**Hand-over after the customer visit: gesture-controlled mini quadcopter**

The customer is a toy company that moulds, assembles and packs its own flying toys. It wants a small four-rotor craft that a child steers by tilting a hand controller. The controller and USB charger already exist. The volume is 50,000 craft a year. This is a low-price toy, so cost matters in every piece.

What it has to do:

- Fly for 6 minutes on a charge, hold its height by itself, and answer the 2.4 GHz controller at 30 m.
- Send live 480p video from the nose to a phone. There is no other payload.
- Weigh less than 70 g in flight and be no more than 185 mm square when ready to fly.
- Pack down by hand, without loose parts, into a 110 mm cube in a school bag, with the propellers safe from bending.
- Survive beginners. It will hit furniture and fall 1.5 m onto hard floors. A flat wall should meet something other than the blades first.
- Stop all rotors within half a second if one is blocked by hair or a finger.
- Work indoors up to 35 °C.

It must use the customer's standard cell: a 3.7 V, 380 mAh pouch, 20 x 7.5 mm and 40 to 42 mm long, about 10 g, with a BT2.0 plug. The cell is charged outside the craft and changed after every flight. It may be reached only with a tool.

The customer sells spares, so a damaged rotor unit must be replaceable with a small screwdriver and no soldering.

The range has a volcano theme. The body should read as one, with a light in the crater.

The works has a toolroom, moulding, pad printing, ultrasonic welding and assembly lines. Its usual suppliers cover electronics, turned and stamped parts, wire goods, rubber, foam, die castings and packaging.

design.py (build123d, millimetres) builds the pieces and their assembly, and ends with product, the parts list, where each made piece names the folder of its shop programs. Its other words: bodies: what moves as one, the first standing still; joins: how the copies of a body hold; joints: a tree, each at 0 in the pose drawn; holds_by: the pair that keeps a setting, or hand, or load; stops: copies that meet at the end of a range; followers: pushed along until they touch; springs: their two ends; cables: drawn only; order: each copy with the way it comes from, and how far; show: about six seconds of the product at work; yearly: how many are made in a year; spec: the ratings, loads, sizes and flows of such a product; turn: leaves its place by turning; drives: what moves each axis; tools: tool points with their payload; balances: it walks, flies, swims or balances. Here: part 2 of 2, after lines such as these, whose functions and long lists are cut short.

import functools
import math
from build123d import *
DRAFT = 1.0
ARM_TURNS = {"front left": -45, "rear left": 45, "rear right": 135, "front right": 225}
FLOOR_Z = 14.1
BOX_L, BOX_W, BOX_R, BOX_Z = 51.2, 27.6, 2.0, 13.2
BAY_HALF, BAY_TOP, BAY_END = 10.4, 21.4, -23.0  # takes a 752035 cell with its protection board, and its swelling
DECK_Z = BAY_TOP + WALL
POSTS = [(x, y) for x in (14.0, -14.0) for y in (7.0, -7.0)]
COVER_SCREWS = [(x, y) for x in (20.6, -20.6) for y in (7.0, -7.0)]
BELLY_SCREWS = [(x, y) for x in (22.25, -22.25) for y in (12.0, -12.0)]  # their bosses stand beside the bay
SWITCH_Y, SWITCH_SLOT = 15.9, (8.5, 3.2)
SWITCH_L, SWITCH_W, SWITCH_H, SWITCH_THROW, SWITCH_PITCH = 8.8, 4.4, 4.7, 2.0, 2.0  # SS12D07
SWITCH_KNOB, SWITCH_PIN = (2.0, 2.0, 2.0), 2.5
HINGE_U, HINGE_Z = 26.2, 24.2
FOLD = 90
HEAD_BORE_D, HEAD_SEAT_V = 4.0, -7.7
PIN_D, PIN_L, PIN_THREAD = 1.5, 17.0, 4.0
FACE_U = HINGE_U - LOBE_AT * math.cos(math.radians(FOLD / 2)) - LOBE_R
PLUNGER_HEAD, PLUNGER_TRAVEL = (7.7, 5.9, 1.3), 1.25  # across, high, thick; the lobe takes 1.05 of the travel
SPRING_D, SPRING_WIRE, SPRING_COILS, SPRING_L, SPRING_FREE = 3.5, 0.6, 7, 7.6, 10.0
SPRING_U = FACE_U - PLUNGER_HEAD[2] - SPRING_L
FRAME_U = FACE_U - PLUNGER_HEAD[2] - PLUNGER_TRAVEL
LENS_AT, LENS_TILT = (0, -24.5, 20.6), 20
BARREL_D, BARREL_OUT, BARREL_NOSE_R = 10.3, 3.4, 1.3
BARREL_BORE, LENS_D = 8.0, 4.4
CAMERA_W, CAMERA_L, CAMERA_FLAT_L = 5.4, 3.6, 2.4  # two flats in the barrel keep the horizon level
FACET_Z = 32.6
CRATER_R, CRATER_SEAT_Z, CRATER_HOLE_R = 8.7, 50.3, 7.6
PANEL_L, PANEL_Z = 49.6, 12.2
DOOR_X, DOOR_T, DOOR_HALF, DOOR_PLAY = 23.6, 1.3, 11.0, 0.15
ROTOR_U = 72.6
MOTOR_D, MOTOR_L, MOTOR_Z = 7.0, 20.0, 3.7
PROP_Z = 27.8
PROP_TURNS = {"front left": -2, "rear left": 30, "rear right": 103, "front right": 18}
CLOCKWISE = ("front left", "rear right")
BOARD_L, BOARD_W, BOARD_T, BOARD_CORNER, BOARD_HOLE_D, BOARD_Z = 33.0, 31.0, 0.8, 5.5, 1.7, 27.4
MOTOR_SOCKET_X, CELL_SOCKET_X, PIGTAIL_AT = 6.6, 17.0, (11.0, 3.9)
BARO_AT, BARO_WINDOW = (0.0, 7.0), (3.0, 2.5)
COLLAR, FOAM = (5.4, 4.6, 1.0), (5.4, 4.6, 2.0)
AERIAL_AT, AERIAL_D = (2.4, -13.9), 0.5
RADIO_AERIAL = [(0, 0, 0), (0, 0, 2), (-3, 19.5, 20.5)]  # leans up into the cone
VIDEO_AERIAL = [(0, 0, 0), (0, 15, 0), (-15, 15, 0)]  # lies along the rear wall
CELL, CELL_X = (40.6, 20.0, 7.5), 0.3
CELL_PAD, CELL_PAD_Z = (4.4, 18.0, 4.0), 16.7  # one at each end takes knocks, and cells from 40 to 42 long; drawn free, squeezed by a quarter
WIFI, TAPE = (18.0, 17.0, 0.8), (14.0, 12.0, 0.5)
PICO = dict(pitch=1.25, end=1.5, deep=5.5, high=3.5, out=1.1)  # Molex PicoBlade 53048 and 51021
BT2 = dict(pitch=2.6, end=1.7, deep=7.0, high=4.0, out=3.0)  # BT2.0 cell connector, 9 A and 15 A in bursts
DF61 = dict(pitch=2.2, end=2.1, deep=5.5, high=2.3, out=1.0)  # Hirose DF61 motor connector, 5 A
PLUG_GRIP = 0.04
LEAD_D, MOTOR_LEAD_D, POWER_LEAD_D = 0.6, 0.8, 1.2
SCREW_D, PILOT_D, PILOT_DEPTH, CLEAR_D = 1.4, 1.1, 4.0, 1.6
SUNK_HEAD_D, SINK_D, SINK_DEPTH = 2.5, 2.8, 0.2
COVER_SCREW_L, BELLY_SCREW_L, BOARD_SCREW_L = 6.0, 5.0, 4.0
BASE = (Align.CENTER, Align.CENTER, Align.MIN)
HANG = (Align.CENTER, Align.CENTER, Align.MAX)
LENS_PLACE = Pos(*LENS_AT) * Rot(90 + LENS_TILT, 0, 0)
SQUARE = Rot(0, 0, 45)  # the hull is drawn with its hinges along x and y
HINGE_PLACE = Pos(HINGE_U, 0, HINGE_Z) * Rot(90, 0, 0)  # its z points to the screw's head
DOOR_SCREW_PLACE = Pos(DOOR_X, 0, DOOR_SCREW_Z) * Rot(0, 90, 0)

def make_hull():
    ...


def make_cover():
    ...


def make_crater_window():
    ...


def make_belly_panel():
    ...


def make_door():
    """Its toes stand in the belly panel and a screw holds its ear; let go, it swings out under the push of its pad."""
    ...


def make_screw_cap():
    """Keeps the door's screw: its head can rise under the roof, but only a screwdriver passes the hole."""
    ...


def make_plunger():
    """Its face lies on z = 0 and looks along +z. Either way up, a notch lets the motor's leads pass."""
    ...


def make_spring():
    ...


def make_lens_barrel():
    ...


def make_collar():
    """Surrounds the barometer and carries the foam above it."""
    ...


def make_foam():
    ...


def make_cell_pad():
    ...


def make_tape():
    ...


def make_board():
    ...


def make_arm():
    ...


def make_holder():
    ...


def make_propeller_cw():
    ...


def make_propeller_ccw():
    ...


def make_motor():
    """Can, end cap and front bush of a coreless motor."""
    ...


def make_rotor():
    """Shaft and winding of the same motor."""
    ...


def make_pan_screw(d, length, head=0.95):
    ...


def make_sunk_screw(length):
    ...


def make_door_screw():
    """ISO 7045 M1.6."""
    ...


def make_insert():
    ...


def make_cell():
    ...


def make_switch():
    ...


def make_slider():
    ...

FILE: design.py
def make_camera():
    """Its shoulder lies on z = 0, and it looks along +z."""
    with BuildPart() as camera:
        Box(CAMERA_W, CAMERA_W, CAMERA_L, align=HANG)
        Cylinder(LENS_D / 2, 0.9, align=BASE)
        with Locations((0, 0, 0.9)):
            Cone(1.1, 1.6, 0.5, align=HANG, mode=Mode.SUBTRACT)
        with Locations((0, 0, -0.7)):
            Sphere(1.5)
    return camera.part


def make_wifi():
    with BuildPart() as module:
        Box(*WIFI, align=BASE)
        with Locations((1.5, 1.5, WIFI[2])):
            Box(7, 7, 0.9, align=BASE)
        with Locations((0, -WIFI[1] / 2 + 1.6, WIFI[2])):
            Box(9, 3.2, 1.2, align=BASE)
        with Locations((-5, 4.5, WIFI[2])):
            Box(3.2, 2.5, 0.7, align=BASE)
    return module.part


def make_aerial(points):
    """A quarter wave of insulated wire."""
    with BuildPart() as aerial:
        with BuildLine() as path:
            FilletPolyline(*points, radius=2.0)
        with BuildSketch(Plane(points[0], z_dir=Vector(points[1]) - Vector(points[0]))):
            Circle(AERIAL_D / 2)
        sweep(path=path.wire())
    return aerial.part


def plug_nose(ways, pitch, end, deep, high, grip=0.0):
    """What goes into a socket whose mouth is at the origin and faces +x; the rib on top is its key."""
    with BuildPart() as nose:
        with Locations((0, 0, high / 2)):
            Box(0.65 * deep, (ways - 1) * pitch + 2 * end - 1.1 + grip, high - 1.2, align=(Align.MAX, Align.CENTER, Align.CENTER))
            Box(0.65 * deep, 0.8, high / 2, align=(Align.MAX, Align.CENTER, Align.MIN))
    return nose.part


def make_socket(ways, pitch, end, deep, high, out):
    with BuildPart() as socket:
        Box(deep, (ways - 1) * pitch + 2 * end, high, align=(Align.MAX, Align.CENTER, Align.MIN))
        add(plug_nose(ways, pitch, end, deep, high), mode=Mode.SUBTRACT)
    return socket.part


def make_plug(ways, pitch, end, deep, high, out):
    with BuildPart() as plug:
        add(plug_nose(ways, pitch, end, deep, high, PLUG_GRIP))
        with Locations((0, 0, high / 2)):
            Box(out, (ways - 1) * pitch + 2 * end, high - 0.6, align=(Align.MIN, Align.CENTER, Align.CENTER))
    return plug.part


# ---------------------------------------------------------------- places

BOARD_TOP = BOARD_Z + BOARD_T
ARMS = {name: Rot(0, 0, turn) for name, turn in ARM_TURNS.items()}
MOTORS = {name: place * Pos(ROTOR_U, 0, MOTOR_Z) for name, place in ARMS.items()}
PROPS = {name: Pos(place.position.X, place.position.Y, PROP_Z) * Rot(0, 0, PROP_TURNS[name]) for name, place in MOTORS.items()}
MOTOR_SOCKETS = {
    name: Pos(math.copysign(MOTOR_SOCKET_X, place.position.X), math.copysign(BOARD_W / 2, place.position.Y), BOARD_TOP) * Rot(0, 0, math.copysign(90, place.position.Y))
    for name, place in MOTORS.items()
}
SWITCH_SOCKET = Pos(0, BOARD_W / 2, BOARD_TOP) * Rot(0, 0, 90)
WIFI_SOCKET = Pos(-BOARD_L / 2, 0, BOARD_TOP) * Rot(0, 0, 180)
CELL_SOCKET = Pos(CELL_SOCKET_X, 0, DECK_Z)
OUTWARD = Pos(0, 0, HINGE_Z) * Rot(90, 90, 0)  # its z points along the arm, its x across
CAMERA_PLACE = LENS_PLACE * Pos(0, 0, BARREL_OUT - 1.4)
WIFI_Z = DECK_Z + TAPE[2]

if __name__ == "__main__":
    motor, rotor, plunger, spring, cell_pad = make_motor(), make_rotor(), make_plunger(), make_spring(), make_cell_pad()
    cover_screw, belly_screw = make_sunk_screw(COVER_SCREW_L), make_pan_screw(SCREW_D, BELLY_SCREW_L)
    hinge_screw, board_screw = make_pan_screw(PIN_D, PIN_L), make_pan_screw(SCREW_D, BOARD_SCREW_L)
    motor_socket, motor_plug = make_socket(2, **DF61), make_plug(2, **DF61)
    assembly = Compound(children=[
        SQUARE.inverse() * make_hull(),  # Hull-1
        Pos(0, 0, 0) * make_cover(),  # Top cover-1
        Pos(0, 0, CRATER_SEAT_Z) * make_crater_window(),  # Crater window-1
        Pos(0, 0, 0) * make_belly_panel(),  # Belly panel-1
        Pos(0, 0, 0) * make_door(),  # Battery door-1
        DOOR_SCREW_PLACE * make_insert(),  # Door insert-1
        DOOR_SCREW_PLACE * Pos(0, 0, DOOR_T) * make_door_screw(),  # Door screw-1
        DOOR_SCREW_PLACE * Pos(0, 0, DOOR_T) * make_screw_cap(),  # Screw cap-1
        LENS_PLACE * make_lens_barrel(),  # Lens barrel-1
        *[place * make_arm() for place in ARMS.values()],  # Arm
        *[place * make_holder() for place in ARMS.values()],  # Motor holder
        *[place * HINGE_PLACE * Pos(0, 0, -HEAD_SEAT_V) * hinge_screw for place in ARMS.values()],  # Hinge screw
        *[place * Pos(FACE_U, 0, 0) * OUTWARD * plunger for place in ARMS.values()],  # Detent plunger
        *[place * Pos(SPRING_U, 0, 0) * OUTWARD * spring for place in ARMS.values()],  # Detent spring
        *[MOTORS[name] * motor for name in ARMS if name in CLOCKWISE],  # Motor CW
        *[MOTORS[name] * rotor for name in ARMS if name in CLOCKWISE],  # Motor rotor CW
        *[MOTORS[name] * motor for name in ARMS if name not in CLOCKWISE],  # Motor CCW
        *[MOTORS[name] * rotor for name in ARMS if name not in CLOCKWISE],  # Motor rotor CCW
        PROPS["front left"] * make_propeller_cw(),  # Front propeller CW-1
        PROPS["front right"] * make_propeller_ccw(),  # Front propeller CCW-1
        PROPS["rear right"] * make_propeller_cw(),  # Rear propeller CW-1
        PROPS["rear left"] * make_propeller_ccw(),  # Rear propeller CCW-1
        Pos(0, 0, BOARD_Z) * make_board(),  # Flight board-1
        *[Pos(x, y, BOARD_TOP) * board_screw for x, y in POSTS],  # Board screw
        Pos(*BARO_AT, BOARD_TOP) * make_collar(),  # Barometer collar-1
        Pos(*BARO_AT, BOARD_TOP + COLLAR[2]) * make_foam(),  # Barometer foam-1
        *[place * motor_socket for place in MOTOR_SOCKETS.values()],  # Motor socket
        *[place * motor_plug for place in MOTOR_SOCKETS.values()],  # Motor plug
        SWITCH_SOCKET * make_socket(2, **PICO),  # Two-way socket-1
        SWITCH_SOCKET * make_plug(2, **PICO),  # Two-way plug-1
        WIFI_SOCKET * make_socket(4, **PICO),  # Four-way socket-1
        WIFI_SOCKET * make_plug(4, **PICO),  # Four-way plug-1
        CELL_SOCKET * make_socket(2, **BT2),  # Battery socket-1
        CELL_SOCKET * make_plug(2, **BT2),  # Battery plug-1
        Pos(CELL_X, 0, BOX_Z) * make_cell(),  # Battery-1
        Pos(BAY_END, 0, BAY_TOP) * Rot(0, 90 + DRAFT, 0) * Pos(BAY_TOP - CELL_PAD_Z, 0, 0) * cell_pad,  # Cell pad-1
        Pos(DOOR_X, 0, CELL_PAD_Z) * Rot(0, -90, 0) * cell_pad,  # Cell pad-2
        Pos(0, 0, DECK_Z) * make_tape(),  # Module tape-1
        Pos(0, 0, WIFI_Z) * make_wifi(),  # WiFi module-1
        Pos(*AERIAL_AT, BOARD_TOP) * make_aerial(RADIO_AERIAL),  # Radio aerial-1
        Pos(5.0, WIFI[1] / 2 - 1.5, WIFI_Z + WIFI[2] + AERIAL_D / 2) * make_aerial(VIDEO_AERIAL),  # Video aerial-1
        CAMERA_PLACE * make_camera(),  # Camera-1
        Pos(0, SWITCH_Y, FLOOR_Z) * make_switch(),  # Power switch-1
        Pos(-SWITCH_THROW / 2, SWITCH_Y, FLOOR_Z) * make_slider(),  # Switch slider-1
        *[Pos(x, y, FACET_Z - SINK_DEPTH) * cover_screw for x, y in COVER_SCREWS],  # Cover screw
        *[Pos(x, y, PANEL_Z) * Rot(180, 0, 0) * belly_screw for x, y in BELLY_SCREWS],  # Belly screw
    ])


def on_arm(name, u, v, z):
    """A point or a direction of an arm, in the craft's frame."""
    return [round(c, 3) for c in Vector(u, v, z).rotate(Axis.Z, ARM_TURNS[name])]


def at(place, x=0.0, y=0.0, z=0.0):
    return [round(c, 3) for c in (place * Pos(x, y, z)).position]


def wire(d, colour, *through):
    return {"d": d, "finish": f"{colour} plastic", "through": list(through)}


def plug_pin(place, ways, k, kind=PICO):
    """Where the lead of way k enters its plug."""
    return ["frame", at(place, kind["out"], (k - (ways - 1) / 2) * kind["pitch"], kind["high"] / 2), [a - b for a, b in zip(at(place, -1), at(place))]]


def motor_lead(name, side, colour):
    """From the end cap, past the hook, up the duct, over the sleeve, through the plunger's notch and in a slack loop to the plug."""
    arm, socket = f"{name} arm", MOTOR_SOCKETS[name]
    sx, sy = (math.copysign(1, c) for c in tuple(socket.position)[:2])
    turn = sx * sy
    inner = side * turn
    duct = [(69.4, 1.42, 4.3, -1, -0.05), (64.0, 1.42, 4.0, -1, -0.08), (57.0, 0.5, 3.7, -1, 0.08), (47.0, 0.45, 6.0, -1, 0.35), (38.0, 0.45, 11.0, -1, 0.85), (31.6, 0.45, 19.5, -0.45, 1), (28.7, 0.45, 25.3, -0.55, 0.8)]
    return wire(
        MOTOR_LEAD_D, colour,
        *([arm, on_arm(name, u, side * v, z), on_arm(name, du, 0, dz)] for u, v, z, du, dz in duct),
        ["frame", on_arm(name, 22.5, side * 0.45, 26.7), on_arm(name, -1, 0, 0.2)],
        ["frame", on_arm(name, 20.2, side * 0.45 - turn * 0.2, 28.7), on_arm(name, -0.3, turn * 0.2, 1)],
        ["frame", [sx * (13.1 - 0.5 * inner), sy * (16.5 + 0.1 * inner), 31.2 - 0.2 * inner], [-0.4 * sx, sy, 0]],
        ["frame", [sx * (9.6 + 0.4 * inner), sy * (19.6 - 0.7 * inner), 30.1], [-sx, 0, -0.3]],
        plug_pin(socket, 2, (1 - side) // 2, DF61),
    )


def cell_lead(k, colour):
    """From a corner of the cell, along its end above the pad, and round into the plug: long enough to be unplugged outside the hull."""
    side, end, low = 2 * k - 1, CELL_X + CELL[0] / 2, CELL_PAD_Z + CELL_PAD[0] / 2 + POWER_LEAD_D / 2 + 0.1
    return wire(
        POWER_LEAD_D, colour,
        ["frame", [end, -side * 9.0, low], [1, side * 0.8, 0]],
        ["frame", [end + 1.5 + 0.8 * side, side * 0.9, low], [0, side, 0]],
        ["frame", [end + 2.0, side * 4.5, DECK_Z + 0.2], [0, 0, 1]],
        ["frame", [end + 1.7, side * 3.1, DECK_Z + 2.1], [-0.3, -side, 0.3]],
        plug_pin(CELL_SOCKET, 2, k, BT2),
    )


def pigtail(k, colour):
    """From its hole in the board, in a loop over the Wi-Fi module, to the socket; the loop lets the socket out of the hull."""
    side, level = 2 * k - 1, BOARD_Z - 1.7
    y = side * BT2["pitch"] / 2
    return wire(
        POWER_LEAD_D, colour,
        ["frame", [PIGTAIL_AT[0], side * PIGTAIL_AT[1], BOARD_Z], [-1, side * 0.7, -1.3]],
        ["frame", [2.5, side * 8.5, level], [-1, 0, 0]],
        ["frame", [-1.1, side * 4.9, level], [0, -side, 0]],
        ["frame", [2.5, y, level], [1, 0, 0]],
        ["frame", at(CELL_SOCKET, -BT2["deep"], y, BT2["high"] / 2), [1, 0, 0]],
    )


def switch_lead(k):
    pin = plug_pin(SWITCH_SOCKET, 2, k)
    return wire(LEAD_D, "yellow", ["frame", [SWITCH_PITCH * (1 - k), SWITCH_Y, FLOOR_Z + SWITCH_H + SWITCH_PIN], [0, 0.1, 1]], ["frame", [pin[1][0], SWITCH_Y + 4.2, 27.0], [0, 0, 1]], pin)


def module_lead(k, colour):
    pin = plug_pin(WIFI_SOCKET, 4, k)
    y, low = pin[1][1], WIFI_Z + WIFI[2] + LEAD_D / 2
    return wire(LEAD_D, colour, ["frame", [1 - WIFI[0] / 2, y, low], [-1, 0, 0]], ["frame", [-18.5, y, low - 0.3], [-1, 0, 0]], ["frame", [-21.2, y, (low + pin[1][2]) / 2], [0, 0, 1]], pin)


def moulded(folder, material="ABS", finish="black plastic"):
    return {"folder": folder, "material": material, "finish": finish}


def screw(name, d, length, threaded, finish):
    thread = {"male": True, "d": d, "pitch": -0.35 * d, "from": [0, 0, threaded - length], "to": [0, 0, -length]}
    return {"bought": name, "material": "cold-heading steel C10C", "finish": finish, "threads": [thread]}


def connector(name, grams):
    return {"bought": name, "material": "PA6", "finish": "#e8e2d0 plastic", "grams": grams}


def drive_of(name):
    """The motor, its rotor and the propeller of one arm."""
    hand = "CW" if name in CLOCKWISE else "CCW"
    k = [other for other in ARMS if (other in CLOCKWISE) == (name in CLOCKWISE)].index(name) + 1
    return f"Motor {hand}-{k}", f"Motor rotor {hand}-{k}", f"{name.split()[0].title()} propeller {hand}-1"


def arm_steps(k, name):
    motor, rotor, _ = drive_of(name)
    return [
        # The motor's leads go down the cup, along the open duct and over the sleeve; then their contacts are pushed into the plug
        {"group": name, "steps": [{"put": [f"Motor holder-{k}"]}, {"put": [motor, rotor], "from": UP, "travel": 21}, {"put": [f"Arm-{k}"], "from": DOWN, "travel": 32}]},
        {"put": [f"Detent spring-{k}"], "from": on_arm(name, 1, 0, 0), "travel": 20},
        {"put": [f"Detent plunger-{k}"], "from": on_arm(name, 1, 0, 0), "travel": 20},
        # The arm is held in against the spring while its screw is driven
        {"put": [f"@{name}"], "from": on_arm(name, 1, 0, 0), "travel": 12},
        {"put": [f"Hinge screw-{k}"], "from": on_arm(name, 0, -1, 0), "travel": 22},
    ]


def copies(piece, count=4):
    return [f"{piece}-{k + 1}" for k in range(count)]


UP, DOWN = [0, 0, 1], [0, 0, -1]
NUMBERED = list(enumerate(ARMS, 1))
BOARD_SOCKETS = [*copies("Motor socket"), "Two-way socket-1", "Four-way socket-1"]
LENS_WAY = [0, -math.cos(math.radians(LENS_TILT)), -math.sin(math.radians(LENS_TILT))]
MOTOR = "coreless brushed motor 720 {}, 3.7 V 2.1 A, 14000 rpm/V, 1 mm shaft"
SWITCH = "slide switch SS12D07 SPDT 30 V 0.5 A, 2 mm knob"
SUNK_SCREW, PAN_SCREW = "countersunk thread-forming screw KA1.4x{:.0f}", "pan-head thread-forming screw PA1.4x{:.0f}"
IN_LINE = {f"{name} rotor": (1 if name not in CLOCKWISE else -1) * ((ARM_TURNS[name] - PROP_TURNS[name] + 90) % 180 - 90) for name in ARMS}
RUN = [{f"{name} rotor": turns * 360 for name in ARMS} for turns in (2, 12)]

product = {
    "name": "Glove-controlled folding mini quadcopter",
    "yearly": 50000,
    "pieces": {
        "Hull": moulded("hull"),
        "Top cover": moulded("top_cover"),
        "Crater window": moulded("crater_window", "PS", "clear"),
        "Belly panel": moulded("belly_panel"),
        "Battery door": moulded("battery_door"),
        "Screw cap": moulded("screw_cap"),
        "Lens barrel": moulded("lens_barrel"),
        "Arm": moulded("arm"),
        "Motor holder": moulded("motor_holder"),
        "Front propeller CW": moulded("propeller_cw", "PP", "white plastic"),
        "Front propeller CCW": moulded("propeller_ccw", "PP", "white plastic"),
        "Rear propeller CW": moulded("propeller_cw", "PP"),
        "Rear propeller CCW": moulded("propeller_ccw", "PP"),
        "Detent plunger": moulded("detent_plunger", "acetal (POM)"),
        "Detent spring": {"folder": "detent_spring", "material": "spring steel", "finish": "steel"},
        "Barometer collar": {"folder": "barometer_collar", "material": "foam", "finish": "dark grey foam"},
        "Barometer foam": {"folder": "barometer_foam", "material": "foam", "finish": "dark grey foam"},
        "Cell pad": {"folder": "cell_pad", "material": "foam", "finish": "dark grey foam"},
        "Module tape": {"folder": "module_tape", "material": "foam", "finish": "white foam"},
        "Flight board": {"folder": "flight_board", "material": "FR4", "finish": "green plastic"},
        **{f"Motor {hand}": {"bought": MOTOR.format(hand), "material": "steel DC01", "finish": "chrome", "grams": 2.7} for hand in ("CW", "CCW")},
        **{f"Motor rotor {hand}": {"bought": MOTOR.format(hand), "material": "stainless steel 420", "finish": "steel", "grams": 0.5} for hand in ("CW", "CCW")},
        "Battery": {"bought": "lithium polymer cell 752035, 3.7 V 380 mAh 25C, 50C in bursts, with protection board", "finish": "aluminium", "grams": 10.0},
        "Camera": {"bought": "camera module 480p with lens and flexible strip, 2.8 V 0.06 W", "material": "glass", "finish": "dark grey plastic", "grams": 0.3},
        "WiFi module": {"bought": "Wi-Fi video module 2.4 GHz with its own step-up regulator, 3.7 V 0.7 W", "material": "FR4", "finish": "blue plastic", "grams": 1.1},
        **{f"{use} aerial": {"bought": "quarter-wave wire aerial 2.4 GHz", "material": "copper", "finish": "grey plastic", "grams": 0.02} for use in ("Radio", "Video")},
        "Power switch": {"bought": SWITCH, "finish": "blackened steel", "grams": 0.3},
        "Switch slider": {"bought": SWITCH, "material": "acetal (POM)", "finish": "white plastic", "grams": 0.07},
        "Motor socket": connector("socket Hirose DF61-2P-2.2V, 5 A", 0.07),
        "Motor plug": connector("plug Hirose DF61-2S-2.2C, 5 A", 0.05),
        "Two-way socket": connector("socket Molex PicoBlade 53048-0210", 0.07),
        "Two-way plug": connector("plug Molex PicoBlade 51021-0200", 0.04),
        "Four-way socket": connector("socket Molex PicoBlade 53048-0410", 0.12),
        "Four-way plug": connector("plug Molex PicoBlade 51021-0400", 0.07),
        "Battery socket": connector("in-line cell socket BT2.0, 9 A, 15 A in bursts", 0.2),
        "Battery plug": connector("cell plug BT2.0, 9 A, 15 A in bursts", 0.15),
        "Door insert": {"bought": "INSERT M1.6x3"},
        "Door screw": {"bought": "ISO7045 M1.6x4", "finish": "nickel steel"},
        "Hinge screw": screw("part-threaded pivot screw for plastics PB1.5x17", PIN_D, PIN_L, PIN_THREAD, "nickel steel"),
        "Board screw": screw(PAN_SCREW.format(BOARD_SCREW_L), SCREW_D, BOARD_SCREW_L, BOARD_SCREW_L, "nickel steel"),
        "Cover screw": screw(SUNK_SCREW.format(COVER_SCREW_L), SCREW_D, COVER_SCREW_L, COVER_SCREW_L - 0.6, "nickel steel"),
        "Belly screw": screw(PAN_SCREW.format(BELLY_SCREW_L), SCREW_D, BELLY_SCREW_L, BELLY_SCREW_L, "blackened steel"),
    },
    "bodies": {
        "frame": ["Hull-1"],
        **{f"{name} arm": [f"Arm-{k}", f"Motor holder-{k}", drive_of(name)[0]] for k, name in NUMBERED},
        **{f"{name} propeller": list(drive_of(name)[1:]) for name in ARMS},
        **{f"{name} plunger": [f"Detent plunger-{k}"] for k, name in NUMBERED},
        "slider": ["Switch slider-1"],
    },
    "joins": [
        *([f"Motor holder-{k}", f"Arm-{k}", "snap"] for k, _ in NUMBERED),
        *([drive_of(name)[0], f"Motor holder-{k}", "press"] for k, name in NUMBERED),
        *([*drive_of(name)[1:], "press"] for name in ARMS),
        ["Crater window-1", "Top cover-1", "glue"],
        ["Lens barrel-1", "Hull-1", "glue"],
        ["Camera-1", "Lens barrel-1", "glue"],
        ["Power switch-1", "Hull-1", "glue"],
        ["Door insert-1", "Top cover-1", "press"],
        ["Screw cap-1", "Battery door-1", "glue"],
        ["Cell pad-1", "Hull-1", "glue"],
        ["Cell pad-2", "Battery door-1", "glue"],
        ["Module tape-1", "Hull-1", "glue"],
        ["WiFi module-1", "Module tape-1", "glue"],
        ["Barometer collar-1", "Flight board-1", "glue"],
        ["Barometer foam-1", "Barometer collar-1", "glue"],
        ["Radio aerial-1", "Flight board-1", "solder"],
        ["Video aerial-1", "WiFi module-1", "solder"],
        *([socket, "Flight board-1", "solder"] for socket in BOARD_SOCKETS),
        # The cell's connector lies loose on its shelf, between its leads and shut in by board and door
        ["Battery socket-1", "Hull-1", "rests"],
        # The plugs hold by their contacts and friction locks, and are pulled by hand
        *([socket.replace("socket", "plug"), socket, "press"] for socket in (*BOARD_SOCKETS, "Battery socket-1")),
    ],
    "joints": [
        *({"name": f"{name} fold", "type": "hinge", "on": "frame", "moves": f"{name} arm", "at": on_arm(name, HINGE_U, 0, HINGE_Z), "axis": on_arm(name, 0, -1, 0), "range": [0, FOLD], "holds_by": [f"Detent plunger-{k}", f"Motor holder-{k}"]} for k, name in NUMBERED),
        *({"name": f"{name} detent", "type": "slide", "on": "frame", "moves": f"{name} plunger", "at": on_arm(name, FRAME_U, 0, HINGE_Z), "axis": on_arm(name, -1, 0, 0), "range": [0, PLUNGER_TRAVEL]} for name in ARMS),
        *({"name": f"{name} rotor", "type": "hinge", "on": f"{name} arm", "moves": f"{name} propeller", "at": on_arm(name, ROTOR_U, 0, MOTOR_Z + MOTOR_L), "axis": DOWN if name in CLOCKWISE else UP} for name in ARMS),
        {"name": "power", "type": "slide", "on": "frame", "moves": "slider", "at": [0, SWITCH_Y, FLOOR_Z], "axis": [1, 0, 0], "range": [0, SWITCH_THROW]},
    ],
    "springs": [{"copy": f"Detent spring-{k}", "from": ["frame", on_arm(name, SPRING_U, 0, HINGE_Z)], "to": [f"{name} plunger", on_arm(name, SPRING_U + SPRING_L, 0, HINGE_Z)]} for k, name in NUMBERED],
    "followers": [{"joint": f"{name} detent", "between": [f"Detent plunger-{k}", f"Motor holder-{k}"], "toward": -1} for k, name in NUMBERED],
    "stops": [
        {"joint": f"{name} fold", "at": end, "between": [f"Arm-{k}", "Hull-1"]} for k, name in NUMBERED for end in (0, FOLD)
    ],
    "drives": [{"joint": f"{name} rotor", "by": list(drive_of(name)[:2]), "rated": 0.001, "peak": 0.0027, "speed": 138000} for name in ARMS],
    "balances": True,
    # VBAT: cell, 3.7 V, by its protection board, the BT2.0 connector and the AWG 22 pigtail to J1. Hover takes 4.4 A and full throttle 8.5 A,
    #   within the connector's 9 A and the cell's 9.5 A; four motors starting take 14 A at most, within their 15 A and 19 A in bursts.
    #   Motors: from VBAT through the P-channel transistor Q5 (20 A, 10 milliohms), 2.1 A each at full throttle, 4 A at peak torque and 4.5 A at most blocked, through J2 to J5 (5 A) and the AWG 26 leads, switched low by
    #   Q1 to Q4 (5 A) with diodes D1 to D4. U1 reads each current at the shunts R15 to R18, through the amplifiers U6 to U9, and the supply at R11 and R12,
    #   and stops all four when one stays over 0.8 A for each volt of the supply for 0.2 s: a blocked rotor, cold or hot, on a full or a flat cell.
    # VSW: VBAT through J6 and the belly switch, 0.3 A. On, it turns on Q5 through the small transistor Q6. Off, R19 holds Q5 off
    #   and the gates of Q1 to Q4 are pulled down, so no motor runs, even if one of these four is shorted.
    #   Wi-Fi module: VSW, ground and two serial lines through J7; it feeds the camera by the flexible strip.
    # +2V8: regulator U5 from VSW, which holds down to a cell of 2.9 V, 0.06 A: controller U1, inertial unit U2, barometer U3, radio U4 with its aerial, amplifiers U6 to U9, crater lamps D5 and D6.
    "cables": [
        *(motor_lead(name, side, colour) for name in ARMS for side, colour in zip((1, -1), ("red", "blue") if name in CLOCKWISE else ("white", "black"))),
        *(lead(k, colour) for lead in (cell_lead, pigtail) for k, colour in enumerate(("red", "black"))),
        switch_lead(0),
        switch_lead(1),
        *(module_lead(k, colour) for k, colour in enumerate(("red", "black", "yellow", "white"))),
        wire(0.2, "orange", ["frame", at(CAMERA_PLACE, z=-CAMERA_L), [-c for c in LENS_WAY]], ["frame", [0, -16.5, 22.9], [0, 1, 0.4]], ["frame", [0, -WIFI[1] / 2, WIFI_Z + WIFI[2] + 0.6], [0, 1, 0]]),
    ],
    "order": [
        {"put": ["Hull-1"]},
        *(step for k, name in NUMBERED for step in arm_steps(k, name)),
        {"group": "eye", "steps": [{"put": ["Lens barrel-1"]}, {"put": ["Camera-1"], "from": [-c for c in LENS_WAY], "travel": 10}]},
        {"put": ["@eye"], "from": LENS_WAY, "travel": 10},
        {"put": ["Power switch-1", "Switch slider-1"], "from": UP, "travel": 20},
        {"put": ["Module tape-1"], "from": UP, "travel": 12},
        {"put": ["WiFi module-1"], "from": UP, "travel": 12},
        {"put": ["Video aerial-1"], "from": UP, "travel": 12},
        {"group": "board", "steps": [
            {"put": ["Flight board-1"]},
            {"put": [*BOARD_SOCKETS, "Barometer collar-1", "Radio aerial-1"], "from": UP, "travel": 6},
            {"put": ["Barometer foam-1"], "from": UP, "travel": 3},
        ]},
        {"put": ["@board"], "from": UP, "travel": 14},
        # The board is screwed hard onto its posts; the inertial unit's own filter takes out the rotors' hum
        {"put": copies("Board screw"), "from": UP, "travel": 10},
        *({"put": [f"Motor plug-{k}"], "path": [[0, math.copysign(4, place.position.Y), 0], [0, 0, 8]]} for k, place in enumerate(MOTOR_SOCKETS.values(), 1)),
        {"put": ["Two-way plug-1"], "path": [[0, 4, 0], [0, 0, 8]]},
        {"put": ["Four-way plug-1"], "path": [[-4, 0, 0], [0, 0, 8]]},
        {"group": "lid", "steps": [{"put": ["Top cover-1"]}, {"put": ["Door insert-1"], "from": [1, 0, 0], "travel": 6}, {"put": ["Crater window-1"], "from": UP, "travel": 5}]},
        {"put": ["@lid"], "from": UP, "travel": 10},
        {"put": copies("Cover screw"), "from": UP, "travel": 10},
        {"put": ["Cell pad-1"], "path": [[1, 0, 0], [0, 0, -10]]},
        {"put": ["Belly panel-1"], "from": DOWN, "travel": 16},
        {"put": copies("Belly screw"), "from": DOWN, "travel": 16},
        {"put": ["Battery-1"], "from": [1, 0, 0], "travel": 50},
        # Plug and socket are joined outside the hull, and pushed in together
        {"group": "connector", "steps": [{"put": ["Battery socket-1"]}, {"put": ["Battery plug-1"], "from": [1, 0, 0], "travel": 5}]},
        {"put": ["@connector"], "from": [1, 0, 0], "travel": 16},
        {"group": "door", "steps": [{"put": ["Battery door-1"]}, {"put": ["Cell pad-2"], "from": [-1, 0, 0], "travel": 6}]},
        {"put": ["@door"], "turn": {"at": [DOOR_X + DOOR_T, 0, BOX_Z + DOOR_PLAY], "axis": [0, 1, 0], "angle": 25}, "path": [[0.3, 0, 0.7], [10, 0, 0]]},
        {"put": ["Door screw-1"], "from": [1, 0, 0], "travel": 8},
        {"put": ["Screw cap-1"], "from": [1, 0, 0], "travel": 8},
        {"put": [drive_of(name)[2] for name in ARMS], "from": UP, "travel": 8},
    ],
    "show": [
        {"move": IN_LINE, "seconds": 0.4},
        {"move": {f"{name} fold": FOLD for name in ARMS}, "seconds": 1.3},
        {"move": {f"{name} fold": 0 for name in ARMS}, "seconds": 1.3},
        {"move": {"power": SWITCH_THROW}, "seconds": 0.2},
        {"light": True, "seconds": 0.2},
        {"move": RUN[0], "seconds": 0.8, "steady": True},
        {"move": RUN[1], "seconds": 2.2, "steady": True},
    ],
    "tools": [{"on": "Camera-1", "at": at(CAMERA_PLACE, z=0.9), "payload_kg": 0}],
    "spec": {"size": [165, 165, 51], "grams": 67, "volts": 3.7, "watts": 16.3, "run_hours": 0.086},
}
